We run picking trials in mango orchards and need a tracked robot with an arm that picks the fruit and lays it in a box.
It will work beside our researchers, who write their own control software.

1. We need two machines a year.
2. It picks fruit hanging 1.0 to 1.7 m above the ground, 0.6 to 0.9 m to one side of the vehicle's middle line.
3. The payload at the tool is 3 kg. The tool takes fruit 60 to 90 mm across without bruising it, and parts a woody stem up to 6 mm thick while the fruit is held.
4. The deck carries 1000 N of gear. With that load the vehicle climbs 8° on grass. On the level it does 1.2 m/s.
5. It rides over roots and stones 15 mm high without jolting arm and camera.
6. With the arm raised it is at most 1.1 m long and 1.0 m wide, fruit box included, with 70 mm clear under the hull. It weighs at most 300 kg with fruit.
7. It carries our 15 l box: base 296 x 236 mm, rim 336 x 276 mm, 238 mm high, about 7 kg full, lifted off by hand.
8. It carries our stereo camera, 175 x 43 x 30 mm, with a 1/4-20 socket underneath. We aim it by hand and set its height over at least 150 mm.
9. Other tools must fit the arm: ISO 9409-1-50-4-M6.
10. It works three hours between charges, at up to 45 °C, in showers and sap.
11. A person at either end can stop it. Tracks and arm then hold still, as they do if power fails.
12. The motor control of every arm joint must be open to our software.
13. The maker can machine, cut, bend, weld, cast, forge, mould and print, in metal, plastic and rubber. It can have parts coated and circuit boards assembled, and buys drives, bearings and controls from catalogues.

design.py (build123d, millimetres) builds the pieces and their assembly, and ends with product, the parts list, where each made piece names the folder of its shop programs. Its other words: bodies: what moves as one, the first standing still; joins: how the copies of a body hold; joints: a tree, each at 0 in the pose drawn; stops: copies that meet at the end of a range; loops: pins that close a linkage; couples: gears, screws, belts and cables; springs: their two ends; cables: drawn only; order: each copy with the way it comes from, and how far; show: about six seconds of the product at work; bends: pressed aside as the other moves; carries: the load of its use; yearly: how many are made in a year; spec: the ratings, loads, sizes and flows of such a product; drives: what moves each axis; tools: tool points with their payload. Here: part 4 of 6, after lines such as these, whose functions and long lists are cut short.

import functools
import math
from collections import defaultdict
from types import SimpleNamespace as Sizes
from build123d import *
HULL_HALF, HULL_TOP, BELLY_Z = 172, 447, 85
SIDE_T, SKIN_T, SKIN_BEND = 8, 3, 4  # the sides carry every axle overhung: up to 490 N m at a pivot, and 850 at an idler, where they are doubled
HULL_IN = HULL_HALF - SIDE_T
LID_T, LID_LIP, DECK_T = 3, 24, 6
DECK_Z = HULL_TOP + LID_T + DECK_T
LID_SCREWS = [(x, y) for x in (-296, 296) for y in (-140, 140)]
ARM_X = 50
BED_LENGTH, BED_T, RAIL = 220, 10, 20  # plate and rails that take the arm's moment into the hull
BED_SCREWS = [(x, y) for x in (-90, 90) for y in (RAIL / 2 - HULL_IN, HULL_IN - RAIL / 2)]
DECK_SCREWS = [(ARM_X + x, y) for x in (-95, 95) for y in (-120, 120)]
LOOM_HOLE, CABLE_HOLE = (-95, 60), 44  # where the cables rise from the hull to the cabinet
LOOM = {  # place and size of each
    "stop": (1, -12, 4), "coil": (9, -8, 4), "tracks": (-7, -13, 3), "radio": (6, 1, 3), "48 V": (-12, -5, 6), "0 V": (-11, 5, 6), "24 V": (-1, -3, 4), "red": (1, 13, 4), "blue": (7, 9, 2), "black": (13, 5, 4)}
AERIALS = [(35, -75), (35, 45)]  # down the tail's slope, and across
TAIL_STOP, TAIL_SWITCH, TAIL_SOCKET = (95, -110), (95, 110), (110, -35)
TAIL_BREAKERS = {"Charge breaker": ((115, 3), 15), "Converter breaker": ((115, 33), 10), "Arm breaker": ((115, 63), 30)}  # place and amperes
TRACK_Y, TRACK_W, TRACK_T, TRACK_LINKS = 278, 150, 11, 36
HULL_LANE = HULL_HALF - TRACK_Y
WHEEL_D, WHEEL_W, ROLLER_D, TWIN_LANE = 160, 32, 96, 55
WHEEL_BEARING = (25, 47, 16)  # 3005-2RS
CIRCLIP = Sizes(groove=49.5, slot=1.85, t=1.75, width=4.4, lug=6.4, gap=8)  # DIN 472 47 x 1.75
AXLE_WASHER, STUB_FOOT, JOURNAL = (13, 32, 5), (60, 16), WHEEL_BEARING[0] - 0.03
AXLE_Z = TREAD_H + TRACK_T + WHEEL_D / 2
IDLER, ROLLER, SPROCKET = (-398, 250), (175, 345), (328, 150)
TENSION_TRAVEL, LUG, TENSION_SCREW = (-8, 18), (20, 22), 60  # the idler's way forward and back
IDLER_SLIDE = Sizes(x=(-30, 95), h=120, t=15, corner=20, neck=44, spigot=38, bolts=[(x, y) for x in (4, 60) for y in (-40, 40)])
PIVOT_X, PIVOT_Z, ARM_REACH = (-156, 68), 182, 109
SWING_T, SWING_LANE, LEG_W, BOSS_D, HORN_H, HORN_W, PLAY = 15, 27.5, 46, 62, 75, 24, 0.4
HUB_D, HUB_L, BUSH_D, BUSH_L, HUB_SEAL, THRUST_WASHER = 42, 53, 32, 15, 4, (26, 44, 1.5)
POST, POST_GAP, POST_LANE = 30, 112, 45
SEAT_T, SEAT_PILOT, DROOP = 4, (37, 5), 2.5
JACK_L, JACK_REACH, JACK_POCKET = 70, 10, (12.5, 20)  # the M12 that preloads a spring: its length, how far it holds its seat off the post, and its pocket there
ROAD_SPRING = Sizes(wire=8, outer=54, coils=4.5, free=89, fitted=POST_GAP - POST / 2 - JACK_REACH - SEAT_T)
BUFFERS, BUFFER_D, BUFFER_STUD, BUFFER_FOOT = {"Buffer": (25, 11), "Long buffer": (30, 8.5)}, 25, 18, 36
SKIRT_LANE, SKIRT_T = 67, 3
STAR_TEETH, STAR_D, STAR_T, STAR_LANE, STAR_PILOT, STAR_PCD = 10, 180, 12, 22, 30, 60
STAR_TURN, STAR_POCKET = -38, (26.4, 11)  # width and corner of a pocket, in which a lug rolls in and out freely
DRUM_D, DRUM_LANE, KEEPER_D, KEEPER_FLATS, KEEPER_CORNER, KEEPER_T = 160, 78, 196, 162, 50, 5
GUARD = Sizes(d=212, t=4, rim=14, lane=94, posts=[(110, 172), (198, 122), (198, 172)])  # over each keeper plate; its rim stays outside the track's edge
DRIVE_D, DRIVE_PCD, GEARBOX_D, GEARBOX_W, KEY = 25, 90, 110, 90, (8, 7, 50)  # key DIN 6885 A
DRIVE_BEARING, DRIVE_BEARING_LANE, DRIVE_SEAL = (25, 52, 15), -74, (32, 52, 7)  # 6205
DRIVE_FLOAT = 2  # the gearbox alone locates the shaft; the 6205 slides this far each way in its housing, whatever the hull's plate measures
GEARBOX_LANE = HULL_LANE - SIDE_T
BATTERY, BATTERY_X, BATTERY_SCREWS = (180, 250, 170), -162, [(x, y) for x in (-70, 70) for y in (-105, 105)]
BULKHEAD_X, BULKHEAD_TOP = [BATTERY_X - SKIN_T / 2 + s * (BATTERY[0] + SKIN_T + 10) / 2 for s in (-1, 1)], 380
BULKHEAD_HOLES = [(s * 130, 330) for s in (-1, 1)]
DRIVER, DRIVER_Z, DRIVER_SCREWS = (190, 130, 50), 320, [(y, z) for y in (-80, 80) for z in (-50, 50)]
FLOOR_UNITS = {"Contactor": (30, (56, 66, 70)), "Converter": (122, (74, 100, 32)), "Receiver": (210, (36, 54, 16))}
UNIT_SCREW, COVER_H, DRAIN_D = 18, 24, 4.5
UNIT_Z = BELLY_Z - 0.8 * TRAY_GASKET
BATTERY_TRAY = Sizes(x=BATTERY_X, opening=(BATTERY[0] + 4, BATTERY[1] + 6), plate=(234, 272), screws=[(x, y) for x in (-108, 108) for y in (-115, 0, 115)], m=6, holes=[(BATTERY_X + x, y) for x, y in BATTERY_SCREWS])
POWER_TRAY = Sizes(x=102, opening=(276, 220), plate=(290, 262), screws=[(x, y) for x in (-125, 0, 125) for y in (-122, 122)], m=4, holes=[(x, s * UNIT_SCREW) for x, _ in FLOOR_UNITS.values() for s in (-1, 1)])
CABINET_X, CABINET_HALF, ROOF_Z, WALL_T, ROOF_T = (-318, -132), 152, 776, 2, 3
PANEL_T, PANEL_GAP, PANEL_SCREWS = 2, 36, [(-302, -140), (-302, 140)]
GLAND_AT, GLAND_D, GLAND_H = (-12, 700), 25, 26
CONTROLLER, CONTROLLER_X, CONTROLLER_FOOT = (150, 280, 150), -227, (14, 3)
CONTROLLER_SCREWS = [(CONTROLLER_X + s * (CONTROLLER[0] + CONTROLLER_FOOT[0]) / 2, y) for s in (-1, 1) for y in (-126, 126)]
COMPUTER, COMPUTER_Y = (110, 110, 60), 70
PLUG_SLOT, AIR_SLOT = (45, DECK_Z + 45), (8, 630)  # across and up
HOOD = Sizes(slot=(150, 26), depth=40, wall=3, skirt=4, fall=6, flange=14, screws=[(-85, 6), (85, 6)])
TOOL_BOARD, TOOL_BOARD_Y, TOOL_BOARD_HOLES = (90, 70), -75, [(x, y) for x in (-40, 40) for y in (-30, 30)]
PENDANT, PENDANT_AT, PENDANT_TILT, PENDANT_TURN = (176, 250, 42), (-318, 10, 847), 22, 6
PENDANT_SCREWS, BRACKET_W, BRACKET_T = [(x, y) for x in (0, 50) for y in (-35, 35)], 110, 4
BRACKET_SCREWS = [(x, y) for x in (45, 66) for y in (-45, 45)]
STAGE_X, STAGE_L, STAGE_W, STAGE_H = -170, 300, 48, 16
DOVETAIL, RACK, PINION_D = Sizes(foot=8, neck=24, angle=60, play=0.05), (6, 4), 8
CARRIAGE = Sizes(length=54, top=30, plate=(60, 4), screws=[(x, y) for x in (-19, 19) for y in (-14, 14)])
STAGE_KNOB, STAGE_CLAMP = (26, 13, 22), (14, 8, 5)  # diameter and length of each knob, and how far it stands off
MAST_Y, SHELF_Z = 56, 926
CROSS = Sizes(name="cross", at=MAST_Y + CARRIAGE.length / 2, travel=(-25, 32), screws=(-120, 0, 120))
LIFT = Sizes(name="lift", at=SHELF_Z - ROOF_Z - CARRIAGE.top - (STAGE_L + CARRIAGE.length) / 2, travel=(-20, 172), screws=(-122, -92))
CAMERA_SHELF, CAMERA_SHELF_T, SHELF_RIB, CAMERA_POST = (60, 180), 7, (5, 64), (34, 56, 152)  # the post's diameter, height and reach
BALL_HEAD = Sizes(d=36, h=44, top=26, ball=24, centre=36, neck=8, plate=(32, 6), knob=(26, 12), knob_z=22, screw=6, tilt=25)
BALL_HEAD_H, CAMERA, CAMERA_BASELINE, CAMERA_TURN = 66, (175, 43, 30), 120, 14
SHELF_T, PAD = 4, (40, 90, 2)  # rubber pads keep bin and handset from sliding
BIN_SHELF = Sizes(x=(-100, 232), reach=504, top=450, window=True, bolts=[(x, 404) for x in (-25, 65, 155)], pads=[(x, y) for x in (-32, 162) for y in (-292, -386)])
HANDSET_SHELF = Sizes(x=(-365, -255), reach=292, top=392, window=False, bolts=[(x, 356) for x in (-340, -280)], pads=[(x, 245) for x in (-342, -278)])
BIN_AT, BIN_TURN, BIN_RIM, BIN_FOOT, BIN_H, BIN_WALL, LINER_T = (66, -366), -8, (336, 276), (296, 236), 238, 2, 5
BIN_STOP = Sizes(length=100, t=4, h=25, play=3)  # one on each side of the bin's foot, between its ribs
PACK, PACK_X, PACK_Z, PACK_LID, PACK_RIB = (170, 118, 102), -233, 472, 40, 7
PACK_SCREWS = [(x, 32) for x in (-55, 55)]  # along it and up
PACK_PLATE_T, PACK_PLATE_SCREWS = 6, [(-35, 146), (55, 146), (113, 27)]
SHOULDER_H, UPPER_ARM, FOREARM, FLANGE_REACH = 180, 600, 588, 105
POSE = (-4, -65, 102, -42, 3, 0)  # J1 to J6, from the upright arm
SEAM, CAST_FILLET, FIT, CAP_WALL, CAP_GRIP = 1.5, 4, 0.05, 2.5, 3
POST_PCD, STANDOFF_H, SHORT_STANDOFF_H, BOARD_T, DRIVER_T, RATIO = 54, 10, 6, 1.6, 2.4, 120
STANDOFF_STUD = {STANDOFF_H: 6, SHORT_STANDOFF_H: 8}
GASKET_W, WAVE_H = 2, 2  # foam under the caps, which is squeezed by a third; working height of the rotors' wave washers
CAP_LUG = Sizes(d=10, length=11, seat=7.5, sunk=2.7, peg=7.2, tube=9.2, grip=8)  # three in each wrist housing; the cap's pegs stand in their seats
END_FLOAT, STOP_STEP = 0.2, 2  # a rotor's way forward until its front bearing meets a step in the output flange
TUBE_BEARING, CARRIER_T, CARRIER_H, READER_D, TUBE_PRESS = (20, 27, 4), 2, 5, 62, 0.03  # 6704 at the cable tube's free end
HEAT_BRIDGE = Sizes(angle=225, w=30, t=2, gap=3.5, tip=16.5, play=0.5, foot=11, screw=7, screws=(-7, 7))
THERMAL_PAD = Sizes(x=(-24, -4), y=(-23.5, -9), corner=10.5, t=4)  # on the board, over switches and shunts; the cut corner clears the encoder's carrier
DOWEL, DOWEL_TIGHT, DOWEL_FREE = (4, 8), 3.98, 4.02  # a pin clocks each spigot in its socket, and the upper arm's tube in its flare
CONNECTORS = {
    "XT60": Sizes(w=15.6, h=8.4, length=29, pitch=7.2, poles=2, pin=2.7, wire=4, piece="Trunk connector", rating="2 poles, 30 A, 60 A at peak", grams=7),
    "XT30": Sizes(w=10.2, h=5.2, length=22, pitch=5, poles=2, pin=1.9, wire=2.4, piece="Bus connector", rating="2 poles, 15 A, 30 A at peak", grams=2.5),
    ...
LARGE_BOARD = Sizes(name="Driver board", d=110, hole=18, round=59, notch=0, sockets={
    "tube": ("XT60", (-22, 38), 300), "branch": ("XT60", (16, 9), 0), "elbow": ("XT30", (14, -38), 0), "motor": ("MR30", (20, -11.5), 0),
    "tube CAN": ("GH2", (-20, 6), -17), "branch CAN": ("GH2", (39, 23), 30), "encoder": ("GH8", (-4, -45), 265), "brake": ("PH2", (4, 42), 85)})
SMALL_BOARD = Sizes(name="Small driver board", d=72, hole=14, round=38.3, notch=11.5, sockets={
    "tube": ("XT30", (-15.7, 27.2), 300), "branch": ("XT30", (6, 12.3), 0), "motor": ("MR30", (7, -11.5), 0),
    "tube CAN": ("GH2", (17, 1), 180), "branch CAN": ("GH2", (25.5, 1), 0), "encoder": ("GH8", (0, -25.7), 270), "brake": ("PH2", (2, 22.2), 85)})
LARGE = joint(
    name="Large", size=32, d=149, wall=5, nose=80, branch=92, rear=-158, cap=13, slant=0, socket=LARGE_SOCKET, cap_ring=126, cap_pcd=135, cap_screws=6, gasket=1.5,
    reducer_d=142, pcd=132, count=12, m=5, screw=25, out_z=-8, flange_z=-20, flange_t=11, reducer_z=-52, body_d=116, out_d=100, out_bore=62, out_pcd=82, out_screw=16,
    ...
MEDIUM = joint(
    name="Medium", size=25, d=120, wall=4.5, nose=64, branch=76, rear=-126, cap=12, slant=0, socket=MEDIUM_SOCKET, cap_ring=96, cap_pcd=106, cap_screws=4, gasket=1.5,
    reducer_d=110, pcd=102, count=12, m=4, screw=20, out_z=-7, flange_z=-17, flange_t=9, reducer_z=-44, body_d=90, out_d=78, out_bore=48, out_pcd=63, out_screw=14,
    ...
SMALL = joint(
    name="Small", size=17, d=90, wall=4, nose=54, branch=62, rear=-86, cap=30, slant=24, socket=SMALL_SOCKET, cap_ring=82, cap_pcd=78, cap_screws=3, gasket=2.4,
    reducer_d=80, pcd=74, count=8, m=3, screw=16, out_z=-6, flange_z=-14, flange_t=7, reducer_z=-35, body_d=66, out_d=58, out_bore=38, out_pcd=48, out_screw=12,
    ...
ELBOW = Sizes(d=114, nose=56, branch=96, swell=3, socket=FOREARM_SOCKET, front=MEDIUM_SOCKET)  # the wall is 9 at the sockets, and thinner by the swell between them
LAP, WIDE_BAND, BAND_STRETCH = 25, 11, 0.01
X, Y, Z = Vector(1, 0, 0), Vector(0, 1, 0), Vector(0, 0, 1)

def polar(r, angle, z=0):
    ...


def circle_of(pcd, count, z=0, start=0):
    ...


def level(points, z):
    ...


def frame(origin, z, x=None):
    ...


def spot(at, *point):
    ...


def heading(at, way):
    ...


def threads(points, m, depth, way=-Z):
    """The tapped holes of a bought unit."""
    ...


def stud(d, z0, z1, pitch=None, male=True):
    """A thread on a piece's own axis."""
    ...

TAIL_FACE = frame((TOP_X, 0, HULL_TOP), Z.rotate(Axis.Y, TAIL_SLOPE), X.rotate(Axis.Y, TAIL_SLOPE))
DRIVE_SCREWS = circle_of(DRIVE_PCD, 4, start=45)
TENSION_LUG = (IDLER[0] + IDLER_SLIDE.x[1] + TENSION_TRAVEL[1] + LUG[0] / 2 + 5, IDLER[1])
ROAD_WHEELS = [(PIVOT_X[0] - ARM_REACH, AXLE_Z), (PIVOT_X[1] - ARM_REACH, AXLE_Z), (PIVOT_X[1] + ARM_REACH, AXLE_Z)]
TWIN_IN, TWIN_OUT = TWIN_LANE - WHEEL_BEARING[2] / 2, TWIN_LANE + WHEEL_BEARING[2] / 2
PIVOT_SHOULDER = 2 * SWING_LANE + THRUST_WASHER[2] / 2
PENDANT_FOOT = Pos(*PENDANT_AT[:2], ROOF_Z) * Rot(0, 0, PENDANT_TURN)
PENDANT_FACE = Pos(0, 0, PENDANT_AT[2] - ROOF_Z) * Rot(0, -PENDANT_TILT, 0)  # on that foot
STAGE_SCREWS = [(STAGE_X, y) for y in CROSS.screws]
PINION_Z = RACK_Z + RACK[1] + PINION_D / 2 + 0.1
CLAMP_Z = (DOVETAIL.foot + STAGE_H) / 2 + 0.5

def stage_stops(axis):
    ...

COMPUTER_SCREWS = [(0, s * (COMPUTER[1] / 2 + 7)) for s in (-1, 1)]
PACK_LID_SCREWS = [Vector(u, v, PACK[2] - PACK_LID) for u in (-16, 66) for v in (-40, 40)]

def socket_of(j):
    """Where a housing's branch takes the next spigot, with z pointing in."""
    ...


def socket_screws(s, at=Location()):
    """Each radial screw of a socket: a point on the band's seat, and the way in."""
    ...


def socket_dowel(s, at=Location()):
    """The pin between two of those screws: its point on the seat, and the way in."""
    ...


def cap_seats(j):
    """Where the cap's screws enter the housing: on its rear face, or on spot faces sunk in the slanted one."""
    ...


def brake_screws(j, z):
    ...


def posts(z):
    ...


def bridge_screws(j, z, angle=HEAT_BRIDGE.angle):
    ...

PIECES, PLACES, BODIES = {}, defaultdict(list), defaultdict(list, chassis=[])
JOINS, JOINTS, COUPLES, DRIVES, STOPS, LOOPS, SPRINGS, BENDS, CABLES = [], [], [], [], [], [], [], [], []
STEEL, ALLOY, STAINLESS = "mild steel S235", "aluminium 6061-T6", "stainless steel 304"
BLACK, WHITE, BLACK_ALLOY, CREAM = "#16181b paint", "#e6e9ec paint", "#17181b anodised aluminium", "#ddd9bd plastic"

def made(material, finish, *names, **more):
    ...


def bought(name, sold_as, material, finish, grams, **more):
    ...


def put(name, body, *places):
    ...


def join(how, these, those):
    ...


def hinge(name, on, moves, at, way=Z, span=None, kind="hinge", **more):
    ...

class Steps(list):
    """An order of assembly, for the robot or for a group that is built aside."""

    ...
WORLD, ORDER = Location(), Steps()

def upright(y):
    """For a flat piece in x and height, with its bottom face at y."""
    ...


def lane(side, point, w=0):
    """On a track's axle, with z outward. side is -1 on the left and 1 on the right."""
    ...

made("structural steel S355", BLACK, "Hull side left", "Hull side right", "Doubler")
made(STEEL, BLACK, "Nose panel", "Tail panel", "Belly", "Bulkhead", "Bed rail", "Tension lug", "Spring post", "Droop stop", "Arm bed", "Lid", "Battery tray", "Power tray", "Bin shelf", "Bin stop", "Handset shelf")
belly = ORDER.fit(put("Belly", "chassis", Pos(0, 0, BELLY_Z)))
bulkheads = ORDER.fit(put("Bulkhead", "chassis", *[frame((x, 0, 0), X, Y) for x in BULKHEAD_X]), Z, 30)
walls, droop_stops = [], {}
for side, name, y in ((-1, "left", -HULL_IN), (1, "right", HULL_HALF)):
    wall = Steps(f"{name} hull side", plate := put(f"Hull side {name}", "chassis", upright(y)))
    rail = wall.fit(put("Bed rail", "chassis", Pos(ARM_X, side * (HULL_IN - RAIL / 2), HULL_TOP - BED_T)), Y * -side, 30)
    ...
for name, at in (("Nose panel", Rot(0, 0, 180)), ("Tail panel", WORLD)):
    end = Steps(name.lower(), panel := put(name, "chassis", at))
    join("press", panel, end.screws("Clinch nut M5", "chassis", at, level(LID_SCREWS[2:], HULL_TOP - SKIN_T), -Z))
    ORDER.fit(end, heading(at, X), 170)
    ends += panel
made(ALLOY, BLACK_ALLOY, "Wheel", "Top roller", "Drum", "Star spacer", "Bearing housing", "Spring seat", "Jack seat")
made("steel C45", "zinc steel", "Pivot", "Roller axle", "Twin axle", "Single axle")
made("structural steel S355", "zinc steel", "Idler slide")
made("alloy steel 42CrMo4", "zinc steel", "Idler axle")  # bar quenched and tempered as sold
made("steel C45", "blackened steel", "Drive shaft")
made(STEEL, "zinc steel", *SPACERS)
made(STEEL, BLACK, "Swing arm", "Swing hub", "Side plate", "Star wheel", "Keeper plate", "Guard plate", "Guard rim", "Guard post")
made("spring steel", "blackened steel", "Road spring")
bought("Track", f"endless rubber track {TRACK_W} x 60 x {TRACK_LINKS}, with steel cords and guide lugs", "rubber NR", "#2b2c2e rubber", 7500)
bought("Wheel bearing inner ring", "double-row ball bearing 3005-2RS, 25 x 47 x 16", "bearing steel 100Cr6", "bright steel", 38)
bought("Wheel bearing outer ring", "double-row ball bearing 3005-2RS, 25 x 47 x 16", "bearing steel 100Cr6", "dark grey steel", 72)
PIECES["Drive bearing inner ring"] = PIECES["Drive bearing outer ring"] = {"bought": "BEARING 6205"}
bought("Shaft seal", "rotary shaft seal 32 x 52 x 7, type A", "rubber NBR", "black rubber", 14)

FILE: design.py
bought("Pivot bush", f"sintered bronze bush {WHEEL_BEARING[0]} x {BUSH_D} x {BUSH_L}", "sintered bronze", "bronze", 31)
bought("Pivot seal", f"grease seal, type G, {WHEEL_BEARING[0]} x {BUSH_D} x {HUB_SEAL}", "rubber NBR", "black rubber", 2.3)
bought("Thrust washer", "PTFE-lined steel thrust washer {} x {} x {}".format(*THRUST_WASHER), STEEL, "dark grey steel", 11)
bought("Key", "parallel key DIN 6885 A 8 x 7 x 50", "steel C45", "bright steel", 21)
bought("Axle washer", "hardened thick washer {} x {} x {}".format(*AXLE_WASHER), "steel C45", "zinc steel", 26)
bought("Circlip", "bore circlip DIN 472 47 x 1.75", "spring steel", "blackened steel", 6.7, flexible=True)
for name, (height, _) in BUFFERS.items():
    bought(name, f"rubber buffer type D, {BUFFER_D} x {height}, 70 Shore A, stud M6 x {BUFFER_STUD}", "rubber NR", "black rubber", height - 1, threads=stud(6, 0, -BUFFER_STUD))
bought("Patch bolt", "hexagon bolt ISO 4017 M12 x 20 with locking patch, DIN 267-28", "steel C45", "zinc steel", 33, threads=stud(12, 0, -20))
bought("Large washer", "large washer ISO 7093 M12", STEEL, "zinc steel", 22)
GEARMOTOR = "brushless servo motor 48 V 750 W, geared 20 to 1 at a right angle, 43 N m, hollow shaft 25, Hall sensors, spring brake"
bought("Gearmotor case", GEARMOTOR, "aluminium A380", "black paint", 8200, threads=threads(DRIVE_SCREWS, 8, 16))
bought("Gearmotor output", GEARMOTOR, "steel C45", "bright steel", 800)


def wheel(piece, name, carrier, at, flip=False):
    """A wheel with its bearing pressed in, as a group."""
    seat = at * Rot(180 * flip, 0, 0)
    group = Steps(name, rim := put(piece, name, seat))
    bearing = seat * Pos(0, 0, -WHEEL_BEARING[2] / 2)
    outer = put("Wheel bearing outer ring", name, bearing)
    group.fit(outer + put("Wheel bearing inner ring", carrier, bearing), heading(seat, -Z), 30)
    join("press", rim, outer)
    group.fit(put("Circlip", name, bearing * Pos(0, 0, -CIRCLIP.t)), heading(seat, -Z), 12)
    hinge(name, carrier, name, frame(at.position, Y))
    group.rim = rim[0]
    return group


def axle_end(steps, body, at, out=Z):
    steps.screws("Axle washer", body, at, out=out)
    steps.screws("Screw M12x20", body, at, [out * AXLE_WASHER[2]], out)


def swing_arm(side, name, pivot_x, way, twin):
    """way is 1 for an arm that leads in the inner lane, -1 for one that trails in the outer lane."""
    out, w = Y * side, -way * SWING_LANE
    at = frame((pivot_x, side * (TRACK_Y + w), PIVOT_Z), Y * -way, X * way)
    group = Steps(name, arm := put("Swing arm", name, at))
    barrel = group.fit(put("Swing hub", name, at), heading(at, Z), 40)
    join("weld", arm, barrel)
    for end in (at, at * Rot(180, 0, 0)):
        for piece, depth in (("Pivot bush", HUB_SEAL + BUSH_L + 0.4), ("Pivot seal", HUB_SEAL + 0.2)):
            join("press", barrel, group.fit(put(piece, name, end * Pos(0, 0, HUB_L / 2 - depth)), heading(end, Z), 22))
    horn = at * frame((-SEAT_T, HORN_H, 0), X)
    post = at * frame((POST_GAP - POST / 2, HORN_H, 0), -X)
    seat = group.fit(put("Spring seat", name, horn), X * way, 10)
    group.screws("Sunk screw M6x20", name, horn, [(0, 0, SEAT_T + SEAT_PILOT[1] - 0.2)])
    hub = (pivot_x - way * ARM_REACH, AXLE_Z)
    inward = lambda v: lane(side, hub, w) * Rot(90 - 90 * way, 0, 0) * Pos(0, 0, v)  # z runs from the arm toward the track's middle
    far = SWING_LANE + (TWIN_OUT if twin else WHEEL_BEARING[2] / 2)
    near = SWING_LANE - TWIN_OUT if twin else -SWING_T / 2
    group.fit(put("Twin axle" if twin else "Single axle", name, inward(near)), out * way, far - near)
    group.fit(put("Long spacer" if twin else "Short spacer", name, inward(SWING_T / 2)), out * way, far)
    if twin:  # its outer wheel follows the track
        group.fit(put("Short spacer", name, inward(SWING_LANE - TWIN_IN)), -out, 40)
        rim = group.fit(wheel("Wheel", f"{name} inner wheel", name, inward(SWING_LANE - TWIN_LANE), True), -out, 40)
    else:
        rim = group.fit(wheel("Wheel", f"{name} wheel", name, inward(far - WHEEL_BEARING[2] / 2)), out * way, 40)
        axle_end(group, name, inward(far))
    axle_end(group, name, inward(near), -Z)
    ORDER.fit(group, out, 200)
    # The spring goes in at its free length, with its jack seat and buffer inside it: with the arm on its droop stop they pass the horn's pilot by 2.
    # The jack screw then squeezes it from behind the post, and sets the ride height.
    rubber = "Buffer" if way > 0 else "Long buffer"
    unit = Steps(f"{name} spring", put("Jack seat", "chassis", post * Pos(0, 0, JACK_REACH)))
    buffer = unit.screws(rubber, "chassis", horn, [(0, 0, SEAT_T + BUFFER_FOOT)], -Z, BUFFER_STUD + 3)
    spring = unit.fit(put("Road spring", name, horn * Pos(0, 0, SEAT_T)), X * -way, ROAD_SPRING.free)
    ORDER.fit(unit, path=[X * way * (JACK_REACH - 1), out * 110])
    jack = Steps(f"{name} jack", put(f"Bolt M12x{JACK_L}", "chassis", post * frame((0, 0, JACK_REACH + JACK_POCKET[1] - JACK_L), -Z)))
    jack.fit(put("Thin nut M12", "chassis", post * frame((0, 0, -POST), -Z)), X * -way, JACK_L)
    ORDER.fit(jack, X * way, JACK_L - 8)
    hinge(name, "chassis", name, frame(at.position, Y * way), span=[-DROOP, BUFFERS[rubber][1]])
    SPRINGS.append({"copy": spring[0], "from": [name, spot(horn, 0, 0, SEAT_T)], "to": ["chassis", spot(post, 0, 0, JACK_REACH + SEAT_T)]})
    BENDS.append(buffer + seat)
    STOPS.append({"joint": name, "at": BUFFERS[rubber][1], "between": seat + buffer})
    STOPS.append({"joint": name, "at": -DROOP, "between": [arm[0], droop_stops[side, pivot_x]]})
    return [rim]


def running_gear(side, name):
    out, drive = Y * side, f"{name} track"
    inside = lambda point: frame((point[0], side * HULL_IN, point[1]), -out, X)
    for piece, points, washer, t, bolt in (("Pivot", [(x, PIVOT_Z) for x in PIVOT_X], "Washer M16", 3, "Bolt M16x30"), ("Roller axle", [ROLLER], "Axle washer", AXLE_WASHER[2], "Bolt M12x30")):
        ORDER.fit(put(piece, "chassis", *[lane(side, p) for p in points]), out, 20)
        ORDER.fit(put(washer, "chassis", *map(inside, points)), -out, 20)
        ORDER.fit(put(bolt, "chassis", *[inside(p) * Pos(0, 0, t) for p in points]), -out, 50)
    foot = lane(side, IDLER, HULL_LANE)
    carrier = Steps(f"{name} idler slide", slide := put("Idler slide", "chassis", foot))
    join("weld", slide, carrier.fit(put("Idler axle", "chassis", lane(side, IDLER)), out, 20))  # a MIG fillet of 6 all round, preheated
    ORDER.fit(carrier, out, 20)
    ORDER.screws("Washer M10", "chassis", foot, level(IDLER_SLIDE.bolts, IDLER_SLIDE.t))
    ORDER.screws("Bolt M10x40", "chassis", foot, level(IDLER_SLIDE.bolts, IDLER_SLIDE.t + 2))  # with the track on, a ring spanner reaches them along the hull
    push = lane(side, IDLER, HULL_LANE + LUG[1] / 2)  # this screw pushes the idler forward; key and socket reach it and its nut along the hull
    ORDER.screws("Thin nut M8", "chassis", push, [(TENSION_LUG[0] + LUG[0] / 2 - IDLER[0], 0, 0)], X)
    ORDER.screws(f"Screw M8x{TENSION_SCREW}", "chassis", push, [(IDLER_SLIDE.x[1] + TENSION_SCREW, 0, 0)], X)

    axis = lane(side, SPROCKET)
    turn = frame(axis.position, out, polar(1, STAR_TURN).rotate(Axis.X, 90))
    motor = put("Gearmotor case", "chassis", axis * Pos(0, 0, GEARBOX_LANE)) + put("Gearmotor output", drive, turn * Pos(0, 0, GEARBOX_LANE))
    ORDER.fit(motor, path=[out * -25, X * -108, Z * 380])
    hub = Steps(f"{name} drive shaft", housing := put("Bearing housing", "chassis", axis))
    outer = put("Drive bearing outer ring", "chassis", axis * Pos(0, 0, DRIVE_BEARING_LANE))
    inner = put("Drive bearing inner ring", drive, axis * Pos(0, 0, DRIVE_BEARING_LANE))
    hub.fit(outer + inner, out, 30)
    join("press", housing, hub.fit(put("Shaft seal", "chassis", axis * Pos(0, 0, DRIVE_BEARING_LANE + DRIVE_BEARING[2] + DRIVE_FLOAT)), out, 12))
    join("press", hub.fit(put("Drive shaft", drive, turn), out, 165), inner)
    hub.fit(put("Drive spacer", drive, axis * Pos(0, 0, GEARBOX_LANE)), -out, 130)
    hub.fit(put("Key", drive, turn), heading(turn, X), 10)
    ORDER.fit(hub, out, 100)
    ORDER.screws("Screw M8x35", "chassis", axis * Pos(0, 0, HULL_LANE + 12), DRIVE_SCREWS, travel=100)
    for piece, w in (("Large washer", 0), ("Patch bolt", 3)):
        ORDER.screws(piece, drive, axis, [(0, 0, GEARBOX_LANE - GEARBOX_W - w)], -Z, 25, [X * -120])
    hinge(drive, "chassis", drive, frame(axis.position, -Y))
    DRIVES.append({"joint": drive, "by": motor, "rated": 43, "peak": 110, "speed": 900, "brake": True})

    stack = lambda piece, w: ORDER.fit(put(piece, drive, turn * Pos(0, 0, w)), out, 90)
    stars = stack("Star wheel", -STAR_LANE - STAR_T)
    stack("Star spacer", -STAR_LANE)
    thrust = lambda w, xs: ORDER.fit(put("Thrust washer", "chassis", *[lane(side, (x, PIVOT_Z), w - THRUST_WASHER[2] / 2) for x in xs]), out, 130)
    thrust(-2 * SWING_LANE, PIVOT_X)
    road = swing_arm(side, f"{name} front arm", PIVOT_X[0], 1, True) + swing_arm(side, f"{name} middle arm", PIVOT_X[1], 1, False)
    thrust(0, PIVOT_X)
    ORDER.fit(put("Front pivot spacer", "chassis", lane(side, (PIVOT_X[0], PIVOT_Z), THRUST_WASHER[2] / 2)), out, 90)
    road += swing_arm(side, f"{name} rear arm", PIVOT_X[1], -1, False)
    thrust(2 * SWING_LANE, PIVOT_X[1:])
    ORDER.fit(put("Outer pivot spacer", "chassis", lane(side, (PIVOT_X[1], PIVOT_Z), PIVOT_SHOULDER)), out, 40)
    wheels, pairs = [], (("Wheel", "idler", IDLER), ("Top roller", "top roller", ROLLER))
    for piece, place, point in pairs:
        wheels.append(ORDER.fit(wheel(piece, f"{name} inner {place}", "chassis", lane(side, point, -TWIN_LANE), True), out, 140))
        ORDER.fit(put("Idler spacer", "chassis", lane(side, point, -TWIN_IN)), out, 115)
    # The endless track goes on with the idler drawn back and before the outer wheels, so that its lugs pass over the two single road wheels only.
    # It runs round, with its lugs in the star wheels' pockets
    track = ORDER.fit(put("Track", "chassis", upright(side * TRACK_Y)), in_place="wound")
    stars = stars + stack("Star wheel", STAR_LANE)
    stack("Drum", 0)
    for piece, place, point in pairs:
        wheels.append(ORDER.fit(wheel(piece, f"{name} outer {place}", "chassis", lane(side, point, TWIN_LANE)), out, 40))
        axle_end(ORDER, "chassis", lane(side, point, TWIN_OUT))
    road.append(ORDER.fit(wheel("Wheel", f"{name} front arm wheel", f"{name} front arm", lane(side, ROAD_WHEELS[0], TWIN_LANE)), out, 40))
    axle_end(ORDER, f"{name} front arm", lane(side, ROAD_WHEELS[0], TWIN_OUT))
    for group in wheels + road:  # the wheels roll on the track's inside
        COUPLES.append({"follows": group.name, "drive": drive, "between": [group.rim, stars["inner" not in group.name]], "belt": track[0]})
    flat = lambda piece, w, t: put(piece, "chassis", upright(side * (TRACK_Y + w) + t * (side > 0)))
    skirt = Steps(f"{name} side plate", plate := flat("Side plate", SKIRT_LANE, SKIRT_T))
    join("weld", plate, skirt.fit(put("Guard post", "chassis", *[lane(side, p, SKIRT_LANE + SKIRT_T) for p in GUARD.posts]), out, 20))
    ORDER.fit(skirt, out, 30)
    ORDER.fit(put("Screw M12x20", "chassis", *[lane(side, (x, PIVOT_Z), SKIRT_LANE + SKIRT_T) for x in PIVOT_X]), out, 23)
    stack("Keeper plate", DRUM_LANE)
    ORDER.screws("Screw M8x130", drive, turn, circle_of(STAR_PCD, 4, DRUM_LANE + KEEPER_T, 45))
    guard = Steps(f"{name} guard", cover := flat("Guard plate", GUARD.lane, GUARD.t))
    join("weld", cover, guard.fit(flat("Guard rim", GUARD.lane - GUARD.rim, GUARD.rim), -out, 20))
    ORDER.fit(guard, out, 30)
    ORDER.screws("Button screw M8x16", "chassis", WORLD, [(x, side * (TRACK_Y + GUARD.lane + GUARD.t), z) for x, z in GUARD.posts], out)


for side, name, shelf in ((-1, "Bin shelf", BIN_SHELF), (1, "Handset shelf", HANDSET_SHELF)):
    sheet = put(name, "chassis", frame((sum(shelf.x) / 2, side * HULL_HALF, 0), Z, Y * side))
    if shelf.window:  # the bin's stops are welded on first
        stopped, foot_at = Steps("bin shelf", sheet), Pos(*BIN_AT, shelf.top) * Rot(0, 0, BIN_TURN)
        join("weld", sheet, stopped.fit(put("Bin stop", "chassis", *[foot_at * Rot(0, 0, 90 * k) * Pos(BIN_FOOT[k % 2] / 2 + BIN_STOP.play, 0, 0) for k in range(4)]), Z, 30))
    ORDER.fit(stopped if shelf.window else sheet, Y * side, 30)
    ORDER.screws("Bolt M8x25", "chassis", WORLD, [(x, side * (HULL_HALF + SHELF_T), z) for x, z in shelf.bolts], Y * side)
    ORDER.screws("Nut M8", "chassis", WORLD, [(x, side * HULL_IN, z) for x, z in shelf.bolts], Y * -side, then=[Y * -side * 30] if side < 0 else [Z * 38, X * 140 - Y * 60])
running_gear(-1, "left")
running_gear(1, "right")

# ---- electrics in the hull
bought("Battery", "lithium iron phosphate battery 48 V 30 Ah, with protection board, thermistor, 80 A terminal fuse and terminal covers, in a steel case with four M6 inserts", STEEL, "#27406e paint", 13500, threads=threads(level(BATTERY_SCREWS, 0), 6, 12, Z))
bought("Track driver", "dual brushless driver 48 V 50 A, terminated CAN, brake outputs", ALLOY, "black anodised aluminium", 1300, threads=threads(level(DRIVER_SCREWS, 0), 5, 10, Z))
DRIVER_AT = frame((BULKHEAD_X[1] + SKIN_T, 0, DRIVER_Z), X, Y)
ORDER.fit(put("Track driver", "chassis", DRIVER_AT), Z, 180)
ORDER.screws("Button screw M5x10", "chassis", DRIVER_AT, level(DRIVER_SCREWS, -SKIN_T), -Z)
bought("Aerial", "whip aerial 2.4 GHz on a bulkhead socket", "TPE", "black plastic", 15, threads=stud(6, 0, -12))
bought("Tail stop button", "mushroom stop switch, M22 metal body, two NC channels 48 V 3 A", "PA6", "#c8202a plastic", 45, threads=stud(22, 0, -14, 1))
bought("Main switch", "battery isolator switch with removable key, M22 neck, 58 V 150 A, IP67", "PA6", "#c8202a plastic", 120, threads=stud(22, 10, -SKIN_T, 1))
bought("Breaker boot", "sealing boot with nut M12 x 1", "brass C360", "black rubber", 5, threads=stud(12, 0, 7, 1, False))
bought("Charge socket", "charging socket with cap, M22, two shrouded poles 58 V 15 A, and a two-channel NC interlock that the plug opens", "PA6", "black plastic", 30, threads=stud(22, 0, -14, 1))
bought("Switch nut", "lock ring M22 x 1", "brass C360", "nickel", 8, threads=stud(22, 0, 4, 1, False))
for name, nut, points in (("Aerial", "Nut M6", AERIALS), ("Tail stop button", "Switch nut", [TAIL_STOP]), ("Charge socket", "Switch nut", [TAIL_SOCKET])):
    ORDER.screws(name, "chassis", TAIL_FACE, level(points, 0), travel=40)
    ORDER.screws(nut, "chassis", TAIL_FACE, level(points, -SKIN_T), -Z, 40, [X * -110])
for name, (_, amps) in TAIL_BREAKERS.items():
    bought(name, f"push-to-reset circuit breaker 58 V {amps} A, M12 neck", "PA6-GF30 V0", "black plastic", 25, threads=stud(12, 6, -SKIN_T, 1))
for name, nut, point in [("Main switch", "Switch nut", TAIL_SWITCH)] + [(name, "Breaker boot", point) for name, (point, _) in TAIL_BREAKERS.items()]:
    ORDER.fit(put(name, "chassis", TAIL_FACE * Pos(*point)), path=[heading(TAIL_FACE, -Z) * 40, X * -110])
    ORDER.screws(nut, "chassis", TAIL_FACE, [(*point, 0)], travel=35)
bought("Loom seal", f"split multi-cable entry seal IP65 for a hole of {CABLE_HOLE}, {len(LOOM)} cables", "rubber EPDM", "black rubber", 15)
for name, panel in (("Grommet", DECK_T + LID_T), ("Thin grommet", SKIN_T)):
    bought(name, f"cable grommet for a hole of {CABLE_HOLE}, panel {panel}", "rubber EPDM", "black rubber", 5 + panel // 2)
ORDER.fit(put("Thin grommet", "chassis", *[frame((BULKHEAD_X[1] + SKIN_T, y, z), X) for y, z in BULKHEAD_HOLES]), X, 15)
ORDER.fit(put("Arm bed", "chassis", Pos(ARM_X, 0, HULL_TOP - BED_T)), Z, 20)
ORDER.screws("Sunk screw M8x25", "chassis", Pos(ARM_X, 0, HULL_TOP), level(BED_SCREWS, 0))
ORDER.fit(put("Lid", "chassis", Pos(0, 0, HULL_TOP)), Z, 20)
ORDER.screws("Button screw M5x10", "chassis", WORLD, level(LID_SCREWS, HULL_TOP + LID_T))
power = Steps("power tray", put("Power tray", "chassis", Pos(POWER_TRAY.x, 0, UNIT_Z - SKIN_T)))
for name, sold_as, grams in (("Contactor", "two-channel safety contactor 48 V 100 A, coil 24 V", 450), ("Converter", "potted DC converter 48 V to 24 V 15 A, short-circuit proof", 420), ("Receiver", "radio receiver 2.4 GHz, 24 V, serial output", 40)):
    bought(name, sold_as, "PC V0", "dark grey plastic", grams, threads=threads([(0, s * UNIT_SCREW, 0) for s in (-1, 1)], 4, 8, Z))
    power.fit(put(name, "chassis", Pos(FLOOR_UNITS[name][0], 0, UNIT_Z)), Z, 10)
power.screws("Button screw M4x10", "chassis", WORLD, level(POWER_TRAY.holes, UNIT_Z - SKIN_T), -Z)
cells = Steps("battery tray", put("Battery tray", "chassis", Pos(BATTERY_X, 0, UNIT_Z - SKIN_T)))
cells.fit(put("Battery", "chassis", Pos(BATTERY_X, 0, UNIT_Z)), Z, 10)
cells.screws("Button screw M6x12", "chassis", WORLD, level(BATTERY_TRAY.holes, UNIT_Z - SKIN_T), -Z)
for group, tray, gasket in ((power, POWER_TRAY, "Power tray gasket"), (cells, BATTERY_TRAY, "Battery tray gasket")):  # with the hull on trestles
    made("rubber EPDM", "black rubber", gasket)
    ORDER.fit(put(gasket, "chassis", Pos(tray.x, 0, UNIT_Z)), -Z, 20)
    ORDER.fit(group, -Z, 210)
    ORDER.screws("Button screw M5x10", "chassis", Pos(tray.x, 0, UNIT_Z - SKIN_T), level(tray.screws, 0), -Z)

# ---- cabinet
made(STAINLESS, "brushed stainless steel", "Deck", "Cabinet wall left", "Cabinet wall right", "Cabinet back", "Cabinet roof")
made("aluminium 5052-H32", WHITE, "Front panel")
made(STEEL, BLACK, "Pendant bracket", "Mast bracket")
made("PA12", "#262c36 plastic", "Camera shelf")
made(ALLOY, BLACK_ALLOY, "Pack plate")
made("FR4", "green", "Tool board", LARGE_BOARD.name, SMALL_BOARD.name)
cabinet = Steps("cabinet", deck := put("Deck", "chassis", Pos(0, 0, DECK_Z - DECK_T)))
sides = put("Cabinet wall left", "chassis", upright(WALL_T - CABINET_HALF)) + put("Cabinet wall right", "chassis", upright(CABINET_HALF))
wall = Steps("right cabinet wall", sides[1:])
join("press", sides[1:], wall.screws("Clinch nut M5", "chassis", WORLD, [(PACK_X + x, CABINET_HALF - WALL_T, PACK_Z + z) for x, z in PACK_PLATE_SCREWS], -Y))
cabinet.fit(sides[:1], Z, 20)
cabinet.fit(wall, Z, 20)
BACK_AT = frame((CABINET_X[1] - WALL_T, 0, 0), X, Y)
HOODS_AT = [BACK_AT * Pos(*slot, WALL_T) for slot in (PLUG_SLOT, AIR_SLOT)]
rear = Steps("cabinet back", back := put("Cabinet back", "chassis", BACK_AT))
for at in HOODS_AT:
    join("press", back, rear.screws("Clinch nut M4", "chassis", at, level(HOOD.screws, -WALL_T), -Z))
cabinet.fit(rear, Z, 320)
roof = cabinet.fit(put("Cabinet roof", "chassis", Pos(0, 0, ROOF_Z - ROOF_T)), Z, 20)
join("weld", sides + back, deck + roof)  # TIG
join("weld", sides, back)
bought("Lead gland", f"split cable gland M{GLAND_D} x 1.5 with strain relief, insert for five leads", "PA6", "black plastic", 22, threads=stud(GLAND_D, 0, -10, 1.5))
bought("Gland nut", f"lock nut M{GLAND_D} x 1.5", "PA6", "black plastic", 3, threads=stud(GLAND_D, 0, 6, 1.5, False))
GLAND = BACK_AT * Pos(*GLAND_AT, WALL_T)
cabinet.fit(put("Lead gland", "chassis", GLAND), X, 15)
cabinet.screws("Gland nut", "chassis", GLAND, [(0, 0, -WALL_T)], -Z)
PACK_AT = Pos(PACK_X, CABINET_HALF + PACK_PLATE_T + PACK[1] / 2, PACK_Z)
bought("Power pack", "portable power pack 24 V 10 Ah, with protection board and thermistor", "ABS", "#e0541e plastic", 2300, threads=threads([(x, -PACK[1] / 2, z) for x, z in PACK_SCREWS], 6, 10, Y) + threads(PACK_LID_SCREWS, 3, 8))
bought("Power pack top", PIECES["Power pack"]["bought"], "ABS", "black plastic", 300)
pack = Steps("power pack", put("Pack plate", "chassis", Pos(PACK_X, 0, PACK_Z) * upright(CABINET_HALF + PACK_PLATE_T)))
pack.fit(put("Power pack", "chassis", PACK_AT) + put("Power pack top", "chassis", PACK_AT), Y, 30)
pack.screws("Screw M3x10", "chassis", PACK_AT, [p + Z * 4 for p in PACK_LID_SCREWS], travel=PACK_LID + 8)
pack.screws("Sunk screw M6x12", "chassis", PACK_AT, [(x, -PACK[1] / 2 - PACK_PLATE_T, z) for x, z in PACK_SCREWS], -Y)
cabinet.fit(pack, Y, 30)
cabinet.screws("Button screw M5x10", "chassis", PACK_AT, [(x, -PACK[1] / 2, z) for x, z in PACK_PLATE_SCREWS], Y)

PENDANT_SOLD = "teach pendant, 8 inch, with two-channel stop button and jog wheel"
bought("Pendant case", PENDANT_SOLD, "PC-ABS", "#262c36 plastic", 1100, threads=threads(level(PENDANT_SCREWS, -PENDANT[2]), 5, 10, Z))
bought("Pendant screen", PENDANT_SOLD, "glass", "#b4b6c0 paint", 200)
bought("Pendant keys", PENDANT_SOLD, "silicone", "#66727e plastic", 20)
bought("Pendant stop button", PENDANT_SOLD, "PA6", "#d4202c plastic", 40)
pendant = Steps("pendant", bracket := put("Pendant bracket", "chassis", PENDANT_FOOT))
join("press", bracket, pendant.screws("Clinch nut M5", "chassis", PENDANT_FOOT, level(BRACKET_SCREWS, BRACKET_T)))
face = PENDANT_FOOT * PENDANT_FACE
pendant.fit([put(f"Pendant {part}", "chassis", face)[0] for part in ("case", "screen", "keys")] + put("Pendant stop button", "chassis", face * Pos(103, -76)), heading(face, Z), 20)
pendant.screws("Button screw M5x10", "chassis", face, level(PENDANT_SCREWS, -PENDANT[2] - BRACKET_T), -Z, 10.5, [heading(face, Y) * 100])

STAGE_SOLD = f"dovetail stage with rack and pinion, {STAGE_L} long, with a clamp screw"
for axis, name in ((CROSS, "Stage rail"), (LIFT, "Stage mast")):
    bought(name, STAGE_SOLD, ALLOY, BLACK_ALLOY, 480, threads=threads([(0, y, 0) for y in axis.screws], 5, 10, Z) + threads(stage_stops(axis), 3, 8))
bought("Stage rack", STAGE_SOLD, "brass C360", "brass", 60)
bought("Stage carriage", STAGE_SOLD, ALLOY, BLACK_ALLOY, 118, threads=threads(level(CARRIAGE.screws, CARRIAGE.top), 4, 10) + threads([(STAGE_W / 2, 0, CLAMP_Z)], 4, 8, -X))
bought("Stage knob", STAGE_SOLD, STEEL, "blackened steel", 75)
bought("Stage clamp", STAGE_SOLD, STEEL, "blackened steel", 11, threads=stud(4, STAGE_CLAMP[2], -8))
HEAD_SOLD = "ball head with clamp knob, 1/4-20 stud and M6 base"
bought("Ball head", HEAD_SOLD, ALLOY, BLACK_ALLOY, 92, threads=threads([(0, 0, 0)], 6, 12, Z) + threads([(-BALL_HEAD.d / 2, 0, BALL_HEAD.knob_z)], BALL_HEAD.screw, 12, X))
bought("Ball stud", HEAD_SOLD, ALLOY, BLACK_ALLOY, 35, threads=stud(6.35, BALL_HEAD_H - BALL_HEAD.centre, BALL_HEAD_H - BALL_HEAD.centre + 5, 1.27))
bought("Ball knob", HEAD_SOLD, ALLOY, BLACK_ALLOY, 18, threads=stud(BALL_HEAD.screw, BALL_HEAD.d / 2 + 2, 6))
bought("Camera case", "stereo camera ZED 2i, USB 5 V 2 W", ALLOY, "#1c2027 paint", 215, threads=stud(6.35, 0, 7, 1.27, False))
bought("Camera lenses", PIECES["Camera case"]["bought"], "glass", "#56607a paint", 1.4)


def stage_axis(axis, piece, on, at):
    """A rail with its carriage, as a group. The knob winds the carriage along, and the clamp screw keeps it there."""
    joint, moves, wound = f"camera {axis.name}", f"{axis.name} carriage", f"{axis.name} knob"
    side = lambda s, z: at * frame((s * STAGE_W / 2, axis.at, z), X * s)
    rail, rack, carriage = put(piece, on, at), put("Stage rack", on, at), put("Stage carriage", moves, at * Pos(0, axis.at, 0))
    knob, clamp = put("Stage knob", wound, side(-1, PINION_Z)), put("Stage clamp", moves, side(1, CLAMP_Z))
    group = Steps(f"{axis.name} stage", rail + rack + carriage + knob + clamp)
    stops = group.screws("Screw M3x6", on, at, stage_stops(axis))
    hinge(joint, on, moves, at * Pos(0, axis.at, CLAMP_Z), Y, list(axis.travel), "slide", holds_by=clamp + rail)
    hinge(wound, moves, wound, side(-1, PINION_Z))
    COUPLES.append({"follows": wound, "drive": joint, "ratio": math.degrees(2 / PINION_D), "between": knob + rack, "unit": True})
    STOPS.extend({"joint": joint, "at": end, "between": carriage + [stop]} for end, stop in zip(axis.travel, stops))
    return group


RAIL_AT = Pos(STAGE_X, 0, ROOF_Z)
MAST_AT = RAIL_AT * frame((0, MAST_Y + STAGE_H, CARRIAGE.top + STAGE_L / 2), -Y, X)
STAND = Pos(STAGE_X, MAST_Y + STAGE_H - CARRIAGE.top, SHELF_Z)
HEAD_AT = STAND * Pos(0, -CAMERA_POST[2], CAMERA_POST[1])
BALL_AT, CAMERA_AT = HEAD_AT * Pos(0, 0, BALL_HEAD.centre), HEAD_AT * Pos(0, 0, BALL_HEAD_H) * Rot(0, 0, CAMERA_TURN)
cabinet.fit(stage_axis(CROSS, "Stage rail", "chassis", RAIL_AT), Z, 20)
cabinet.screws("Button screw M5x10", "chassis", WORLD, level(STAGE_SCREWS, ROOF_Z - ROOF_T), -Z)
mast = stage_axis(LIFT, "Stage mast", "cross carriage", MAST_AT)
mast.fit(put("Mast bracket", "cross carriage", RAIL_AT * frame((0, MAST_Y + STAGE_H, CARRIAGE.top), Z, Y)), Y, 20)
mast.screws("Button screw M5x10", "cross carriage", MAST_AT, [(0, y, -BRACKET_T) for y in LIFT.screws], -Z)
cabinet.fit(mast, Z, 20)
cabinet.screws("Screw M4x10", "cross carriage", RAIL_AT, [(x, CROSS.at + y, CARRIAGE.top + BRACKET_T) for x, y in CARRIAGE.screws if y > 0])
stand = Steps("camera stand", put("Camera shelf", "lift carriage", STAND))
grip = put("Ball knob", "lift carriage", HEAD_AT * frame((0, 0, BALL_HEAD.knob_z), -X)) + put("Ball stud", "camera", BALL_AT)
stand.fit(put("Ball head", "lift carriage", HEAD_AT) + grip, Z, 10)
stand.screws("Button screw M6x16", "lift carriage", HEAD_AT, [(0, 0, -CAMERA_SHELF_T)], -Z, 75)
stand.fit([put(f"Camera {part}", "camera", CAMERA_AT)[0] for part in ("case", "lenses")], Z, 10)
cabinet.fit(stand, -Y, 40)
cabinet.screws("Screw M4x14", "lift carriage", MAST_AT, [(x, LIFT.at + y, CARRIAGE.top + CAMERA_SHELF_T) for x, y in CARRIAGE.screws])
nod = [-BALL_HEAD.tilt, BALL_HEAD.tilt]

hinge("camera aim", "lift carriage", "camera", BALL_AT, Z, {"tilt": nod, "lean": nod, "turn": [-180, 180]}, "ball", holds_by=grip)
front = Steps("front panel", panel := put("Front panel", "chassis", WORLD))
join("press", panel, front.screws("Clinch nut M5", "chassis", WORLD, level(PANEL_SCREWS, ROOF_Z - ROOF_T - PANEL_T), -Z))
cabinet.fit(pendant, path=[Z * 2, X * -200])
cabinet.screws("Button screw M5x10", "chassis", PENDANT_FOOT, level(BRACKET_SCREWS, -ROOF_T), -Z)

bought("Arm controller", "six-axis arm controller 48 V 1500 W, brake chopper, two terminated CAN ports, serial port, Ethernet, two-channel stop input", STEEL, "light grey paint", 6500,
       threads=threads([(x, y + COMPUTER_Y, CONTROLLER[2]) for x, y in COMPUTER_SCREWS], 4, 8) + threads([(x, y + TOOL_BOARD_Y, CONTROLLER[2]) for x, y in TOOL_BOARD_HOLES], 3, 8))
bought("Computer", "fanless vision computer 24 V 40 W", ALLOY, "dark grey paint", 900)
for name, h in (("Standoff", STANDOFF_H), ("Short standoff", SHORT_STANDOFF_H)):
    bought(name, f"hexagon standoff M3 x {h}, male and female", "brass C360", "brass", h / 5, threads=threads([(0, 0, h)], 3, min(h - 1, 8)) + stud(3, 0, -STANDOFF_STUD[h]))
controls = Steps("controls", put("Arm controller", "chassis", Pos(CONTROLLER_X, 0, DECK_Z)))
COMPUTER_AT, TOOL_BOARD_AT = Pos(CONTROLLER_X, COMPUTER_Y, DECK_Z + CONTROLLER[2]), Pos(CONTROLLER_X, TOOL_BOARD_Y, DECK_Z + CONTROLLER[2] + STANDOFF_H)
controls.fit(put("Computer", "chassis", COMPUTER_AT), Z, 10)
controls.screws("Screw M4x10", "chassis", COMPUTER_AT, level(COMPUTER_SCREWS, 3))
controls.screws("Standoff", "chassis", TOOL_BOARD_AT, level(TOOL_BOARD_HOLES, -STANDOFF_H))
controls.fit(put("Tool board", "chassis", TOOL_BOARD_AT), Z, 10)
controls.screws("Screw M3x6", "chassis", TOOL_BOARD_AT, level(TOOL_BOARD_HOLES, BOARD_T))
cabinet.fit(controls, -X, 200)  # it comes out at the front, with deck and arm in place
cabinet.screws("Screw M5x8", "chassis", WORLD, level(CONTROLLER_SCREWS, DECK_Z + CONTROLLER_FOOT[1]), travel=230, then=[X * -200])
cabinet.fit(front, -X, 40)
cabinet.screws("Button screw M5x10", "chassis", WORLD, level(PANEL_SCREWS, ROOF_Z))
ORDER.fit(cabinet, Z, 30)
ORDER.screws("Button screw M6x20", "chassis", WORLD, level(DECK_SCREWS, DECK_Z))
ORDER.fit(put("Loom seal", "chassis", Pos(*LOOM_HOLE, DECK_Z)) + put("Grommet", "chassis", Pos(ARM_X, 0, DECK_Z)), Z, 15)
made("PA12", BLACK, "Rain hood")
for at in HOODS_AT:  # once the cables are plugged in
    ORDER.fit(put("Rain hood", "chassis", at), X, 20)
    ORDER.screws("Button screw M4x10", "chassis", at, level(HOOD.screws, HOOD.wall))

# ---- arm
made(ALLOY, "polished aluminium", "Base", "Tool flange")
made("aluminium A356", WHITE, "Elbow")
made(ALLOY, WHITE, "Upper arm tube", "Upper arm flare", "Forearm tube")
made("rubber EPDM", "#dfe3e6 rubber", "Large band", "Medium band", "Wrist band")
made("rubber EPDM", "#6d7378 rubber", "Small band", "Shoulder band", "Elbow band")
bought("Encoder reader", "dual magnetic encoder reader 5 V, incremental and absolute 19 bit", "FR4", "green", 9)
made(ALLOY, "aluminium", "Encoder carrier")
made("aluminium 1050-H14", "aluminium", "Large heat bridge", "Medium heat bridge")
made("silicone", "#9aa3ad rubber", "Thermal pad")  # soft, tacky, insulating gap filler sheet of 6 W/m K
for ring, grams in (("inner", 2), ("outer", 4)):
    bought(f"Tube bearing {ring} ring", "thin ball bearing 6704-2RS, {} x {} x {}".format(*TUBE_BEARING), "bearing steel 100Cr6", "bright steel", grams)
for kind, c in CONNECTORS.items():
    bought(c.piece, f"right-angle board socket {kind} with its keyed plug, {c.rating}", "PA6", "#e8c21c plastic" if c.pitch else "#eeeadc plastic", c.grams)
bought("CAN terminator", "right-angle board socket GH2 with a terminating plug of 120 ohm", "PA6", "#eeeadc plastic", 0.2)
for j in (LARGE, MEDIUM, SMALL):
    n, g = j.name, j.grams
    made("aluminium A356", WHITE, f"{n} housing")
    made(ALLOY, "aluminium", f"{n} output flange", f"{n} motor sleeve", f"{n} cable tube")
    made("steel C45", "blackened steel", f"{n} rotor shaft")
    made("PA12", WHITE, f"{n} cap")
    sold = f"strain wave reducer, hollow simple unit {j.size} with crossed roller bearing and seal seat, {RATIO} to 1, {j.rated} N m on average, {j.peak} at peak"
    bought(f"{n} reducer case", sold, "alloy steel 42CrMo4", "grey steel", g["reducer"][0])
    bought(f"{n} reducer output", sold, "bearing steel 100Cr6", "bright steel", g["reducer"][1], threads=threads(circle_of(j.out_pcd, j.count, j.out_z), j.m, 2 * j.m + 2))
    bought(f"{n} wave generator", sold, "alloy steel 42CrMo4", "bright steel", g["reducer"][2])
    sold = f"frameless torque motor {j.motor_d} x {j.stack}, bore {j.rotor_bore}, {j.torque} N m, 48 V {j.amps} A"
    bought(f"{n} stator", sold, "laminated silicon steel", "copper", g["stator"])
    bought(f"{n} rotor", sold, "steel ring with neodymium magnets", "nickel", g["rotor"])
    sold = f"thin spring-applied brake {j.brake_torque} N m, 24 V 8 W, hollow, {j.brake_d} x {j.brake_h}"
    bought(f"{n} brake body", sold, STEEL, "zinc steel", g["brake"][0], threads=threads(posts(j.brake_z), 3, 6.5, Z))
    bought(f"{n} brake disc", sold, STEEL, "black linings", g["brake"][1])
    for ring, share in (("inner", 0.35), ("outer", 0.65)):
        bought(f"{n} bearing {ring} ring", "thin ball bearing {}-2RS, {} x {} x {}".format(j.bearing_name, *j.bearing), "bearing steel 100Cr6", "bright steel", round(share * g["bearing"]))
    bought(f"{n} motor ring", f"magnetic encoder ring 40, bore {j.ring_seat}, incremental", STEEL, "black magnetic rim on steel", 18)
    bought(f"{n} output ring", f"magnetic encoder ring 30, bore {j.tube_seat}, absolute, on a steel hub", STEEL, "black magnetic rim on steel", 10)
    bought(f"{n} wave washer", f"wave spring washer for a bore of {j.bearing[1] - STOP_STEP}, {j.preload} N", "spring steel", "bright steel", round(j.bearing[1] / 40, 1), flexible=True)
    bought(f"{n} gasket", "self-adhesive EPDM foam tape {} x {}, round a cap of {}".format(GASKET_W, j.gasket, j.d), "foam", "#b9bdc1 foam", 0.2)
    bought(f"{n} lip seal", f"flanged rotary lip seal {j.socket.bore} x {j.reducer_d} x 5", "rubber NBR", "#33373b rubber", round(j.d / 10))
    bought(f"{n} input seal", "springless rotary grease seal, type G, {} x {} x {}".format(j.hub_d, *j.seal), "rubber NBR", "#33373b rubber", round(j.hub_d / 12))


NOT_FITTED = {"J1": "elbow", "J2": "branch", "J6": "tube"}  # the socket that each of these boards goes without


def socket_at(j, name):
    _, (x, y), way = j.board.sockets[name]
    return Pos(x, y, j.board_z - DRIVER_T) * Rot(0, 0, way)


def module(j, name, at, out, on, moves, turns_housing, span):
    """One joint, built on the bench. at is its housing's frame, and out that of its output."""
    n, front, rotor = j.name, heading(at, Z), f"{name} rotor"
    case, output = (moves, on) if turns_housing else (on, moves)
    steps = Steps(f"{name} module", housing := put(f"{n} housing", case, at))
    motor = Steps(f"{name} motor", sleeve := put(f"{n} motor sleeve", case, at))
    low, high = at * Pos(0, 0, j.floor_z - j.bearing[2]), at * Pos(0, 0, j.out_z - 1 - j.bearing[2])
    outers = put(f"{n} bearing outer ring", case, low) + put(f"{n} bearing outer ring", output, high)
    inners = put(f"{n} bearing inner ring", rotor, low, high)
    motor.fit([outers[0], inners[0]], front, 70)
    stator = motor.fit(put(f"{n} stator", case, at), front, 60)
    spindle = Steps(f"{name} spindle", shaft := put(f"{n} rotor shaft", rotor, out))
    magnets = spindle.fit(put(f"{n} rotor", rotor, out), -front, 70)
    motor.fit(spindle, front, 100)
    steps.fit(motor, front, 130)
    gears = put(f"{n} wave generator", rotor, out) + put(f"{n} reducer output", output, out)
    reducer = Steps(f"{name} reducer", (shell := put(f"{n} reducer case", case, at)) + gears)
    join("press", shell, reducer.fit(put(f"{n} input seal", case, at * Pos(0, 0, j.reducer_z)), -front, 10))
    steps.fit(reducer, front, 60)
    steps.screws(f"Screw M{j.m}x{j.screw}", case, at, circle_of(j.pcd, j.count, j.flange_z, 180 / j.count))
    steps.screws(f"Screw M{j.cam_m}x{j.cam_screw}", rotor, out, circle_of(j.cam_pcd, 4, j.cam_z[1], 45))
    steps.fit([outers[1], inners[1]], front, 25)
    steps.fit(put(f"{n} wave washer", output, out * Pos(0, 0, j.out_z - 1)), front, 15)
    join("press", housing, steps.fit(put(f"{n} lip seal", case, at), front, 10))
    hub = Steps(f"{name} output", flange := put(f"{n} output flange", output, out))
    tube = hub.fit(put(f"{n} cable tube", output, out), front, 3 - j.tube_z)
    steps.fit(hub, front, 5 - j.tube_z)
    steps.screws(f"Screw M{j.m}x{j.out_screw}", output, out, circle_of(j.out_pcd, j.count))
    steps.fit(put(f"{n} brake body", case, at) + put(f"{n} brake disc", rotor, out), -front, 80)
    steps.screws(f"Screw M{j.brake_m}x{j.brake_screw}", case, at, brake_screws(j, j.brake_z), -Z)
    join("glue", shaft, magnets)
    join("press", shaft, steps.fit(put(f"{n} motor ring", rotor, out), -front, 60))  # both rings stop on shoulders, and a puller draws them off
    scale_ring = steps.fit(put(f"{n} output ring", output, at), -front, 60)
    join("press", tube, flange + scale_ring)
    join("glue", sleeve, stator)
    join("press", shaft, inners)
    steps.screws("Standoff", case, at, posts(j.brake_z), -Z)
    steps.fit(put("Encoder reader", case, at * Pos(0, 0, j.reader_z)), -front, 50)
    steps.fit(put("Encoder carrier", case, at * Pos(0, 0, j.reader_z)), -front, 50)
    rear = steps.fit(put("Tube bearing outer ring", case, at * Pos(0, 0, j.tube_z)) + put("Tube bearing inner ring", output, at * Pos(0, 0, j.tube_z)), -front, 50)
    join("press", tube if j.tube_seat == TUBE_BEARING[0] else scale_ring, rear[1:])
    steps.screws("Short standoff", case, at, posts(j.reader_z - CARRIER_T), -Z)
    if j.bridged:
        bridge = steps.fit(put(f"{n} heat bridge", case, at * Rot(0, 0, HEAT_BRIDGE.angle)), -front, 70)
        steps.screws("Screw M3x8", case, at, bridge_screws(j, j.back_z - HEAT_BRIDGE.t), -Z, 75)
        join("glue", bridge, steps.fit(put("Thermal pad", case, at * Pos(0, 0, j.board_z + HEAT_BRIDGE.gap - THERMAL_PAD.t)), -front, 40))
    driver = Steps(f"{name} driver", board := put(j.board.name, case, at * Pos(0, 0, j.board_z - DRIVER_T)))
    for job, (kind, _, _) in j.board.sockets.items():
        if job != NOT_FITTED.get(name):
            piece = "CAN terminator" if (name, job) == ("J6", "tube CAN") else CONNECTORS[kind].piece
            join("solder", board, driver.fit(put(piece, case, at * socket_at(j, job)), -front, 10))
    steps.fit(driver, -front, 40)
    steps.screws("Screw M3x6", case, at, posts(j.board_z - DRIVER_T), -Z)
    join("glue", housing, steps.fit(put(f"{n} gasket", case, at), -front, 65))
    steps.fit(put(f"{n} cap", case, at), -front, 65)
    steps.screws("Screw M3x14" if j.slant else "Screw M3x8", case, at, [p - Z * (CAP_LUG.grip if j.slant else CAP_GRIP) for p in cap_seats(j)], -Z, 60 if j.slant else 20)
    hinge(name, on, moves, at, -Z if turns_housing else Z, span)
    hinge(rotor, case, rotor, at)
    COUPLES.append({"follows": rotor, "drive": name, "ratio": RATIO, "between": gears, "unit": True})
    DRIVES.append({"joint": name, "by": stator + magnets, "rated": j.rated, "peak": j.peak, "speed": j.speed, "brake": True})
    return steps


def lock(s, at, body, band, spigot):
    """The pin and the radial screws of a socket, and the band that is stretched over them."""
    point, way = socket_dowel(s, at)
    join("press", [spigot], ORDER.fit(put("Pin {}x{}".format(*DOWEL), body, frame(point + way * 0.2, way)), -way, 12))
    for point, way in socket_screws(s, at):
        ORDER.screws(f"Sunk screw M{s.m}x{s.screw}", body, WORLD, [point + way * 0.2], -way)
    ORDER.fit(put(band, body, at), in_place="opened")  # a closed rubber ring


def link_tube(name, link, body, near, far):
    group = Steps(body, flare := put(f"{name} flare", body, near))
    tube = group.fit(put(f"{name} tube", body, far), heading(far, Z), 30)
    join("glue", flare, tube)
    join("press", tube, group.fit(put("Pin {}x{}".format(*DOWEL), body, near * frame((0, link.d / 2 - 0.1, LAP / 2 - link.flare), -Y)), heading(near, Y), 12))
    return group


q1, q2, q3, q4, q5, q6 = POSE
BASE_AT = Pos(ARM_X, 0, DECK_Z)
J1_OUT = BASE_AT * frame((0, 0, SHOULDER_H - LARGE.nose), -Z, X)
J1 = J1_OUT * Rot(0, 0, -q1)
J2_OUT = J1 * socket_of(LARGE)
J2 = J2_OUT * Rot(0, 0, 180 - q2)
UPPER_NEAR = J2 * socket_of(LARGE)
J3 = J2 * Pos(UPPER_ARM, 0, MEDIUM.nose - LARGE.nose) * Rot(0, 0, 180)
J3_OUT = J3 * Rot(0, 0, 180 - q3)
ELBOW_AT = J3_OUT * Rot(180, 0, 0)
J4 = ELBOW_AT * Pos(FOREARM, 0, SMALL.nose - ELBOW.nose) * Rot(0, 0, 180)
J4_OUT = J4 * Rot(0, 0, 180 + q4)
J5 = J4_OUT * socket_of(SMALL).inverse()
J5_OUT = J5 * Rot(0, 0, 90 + q5)
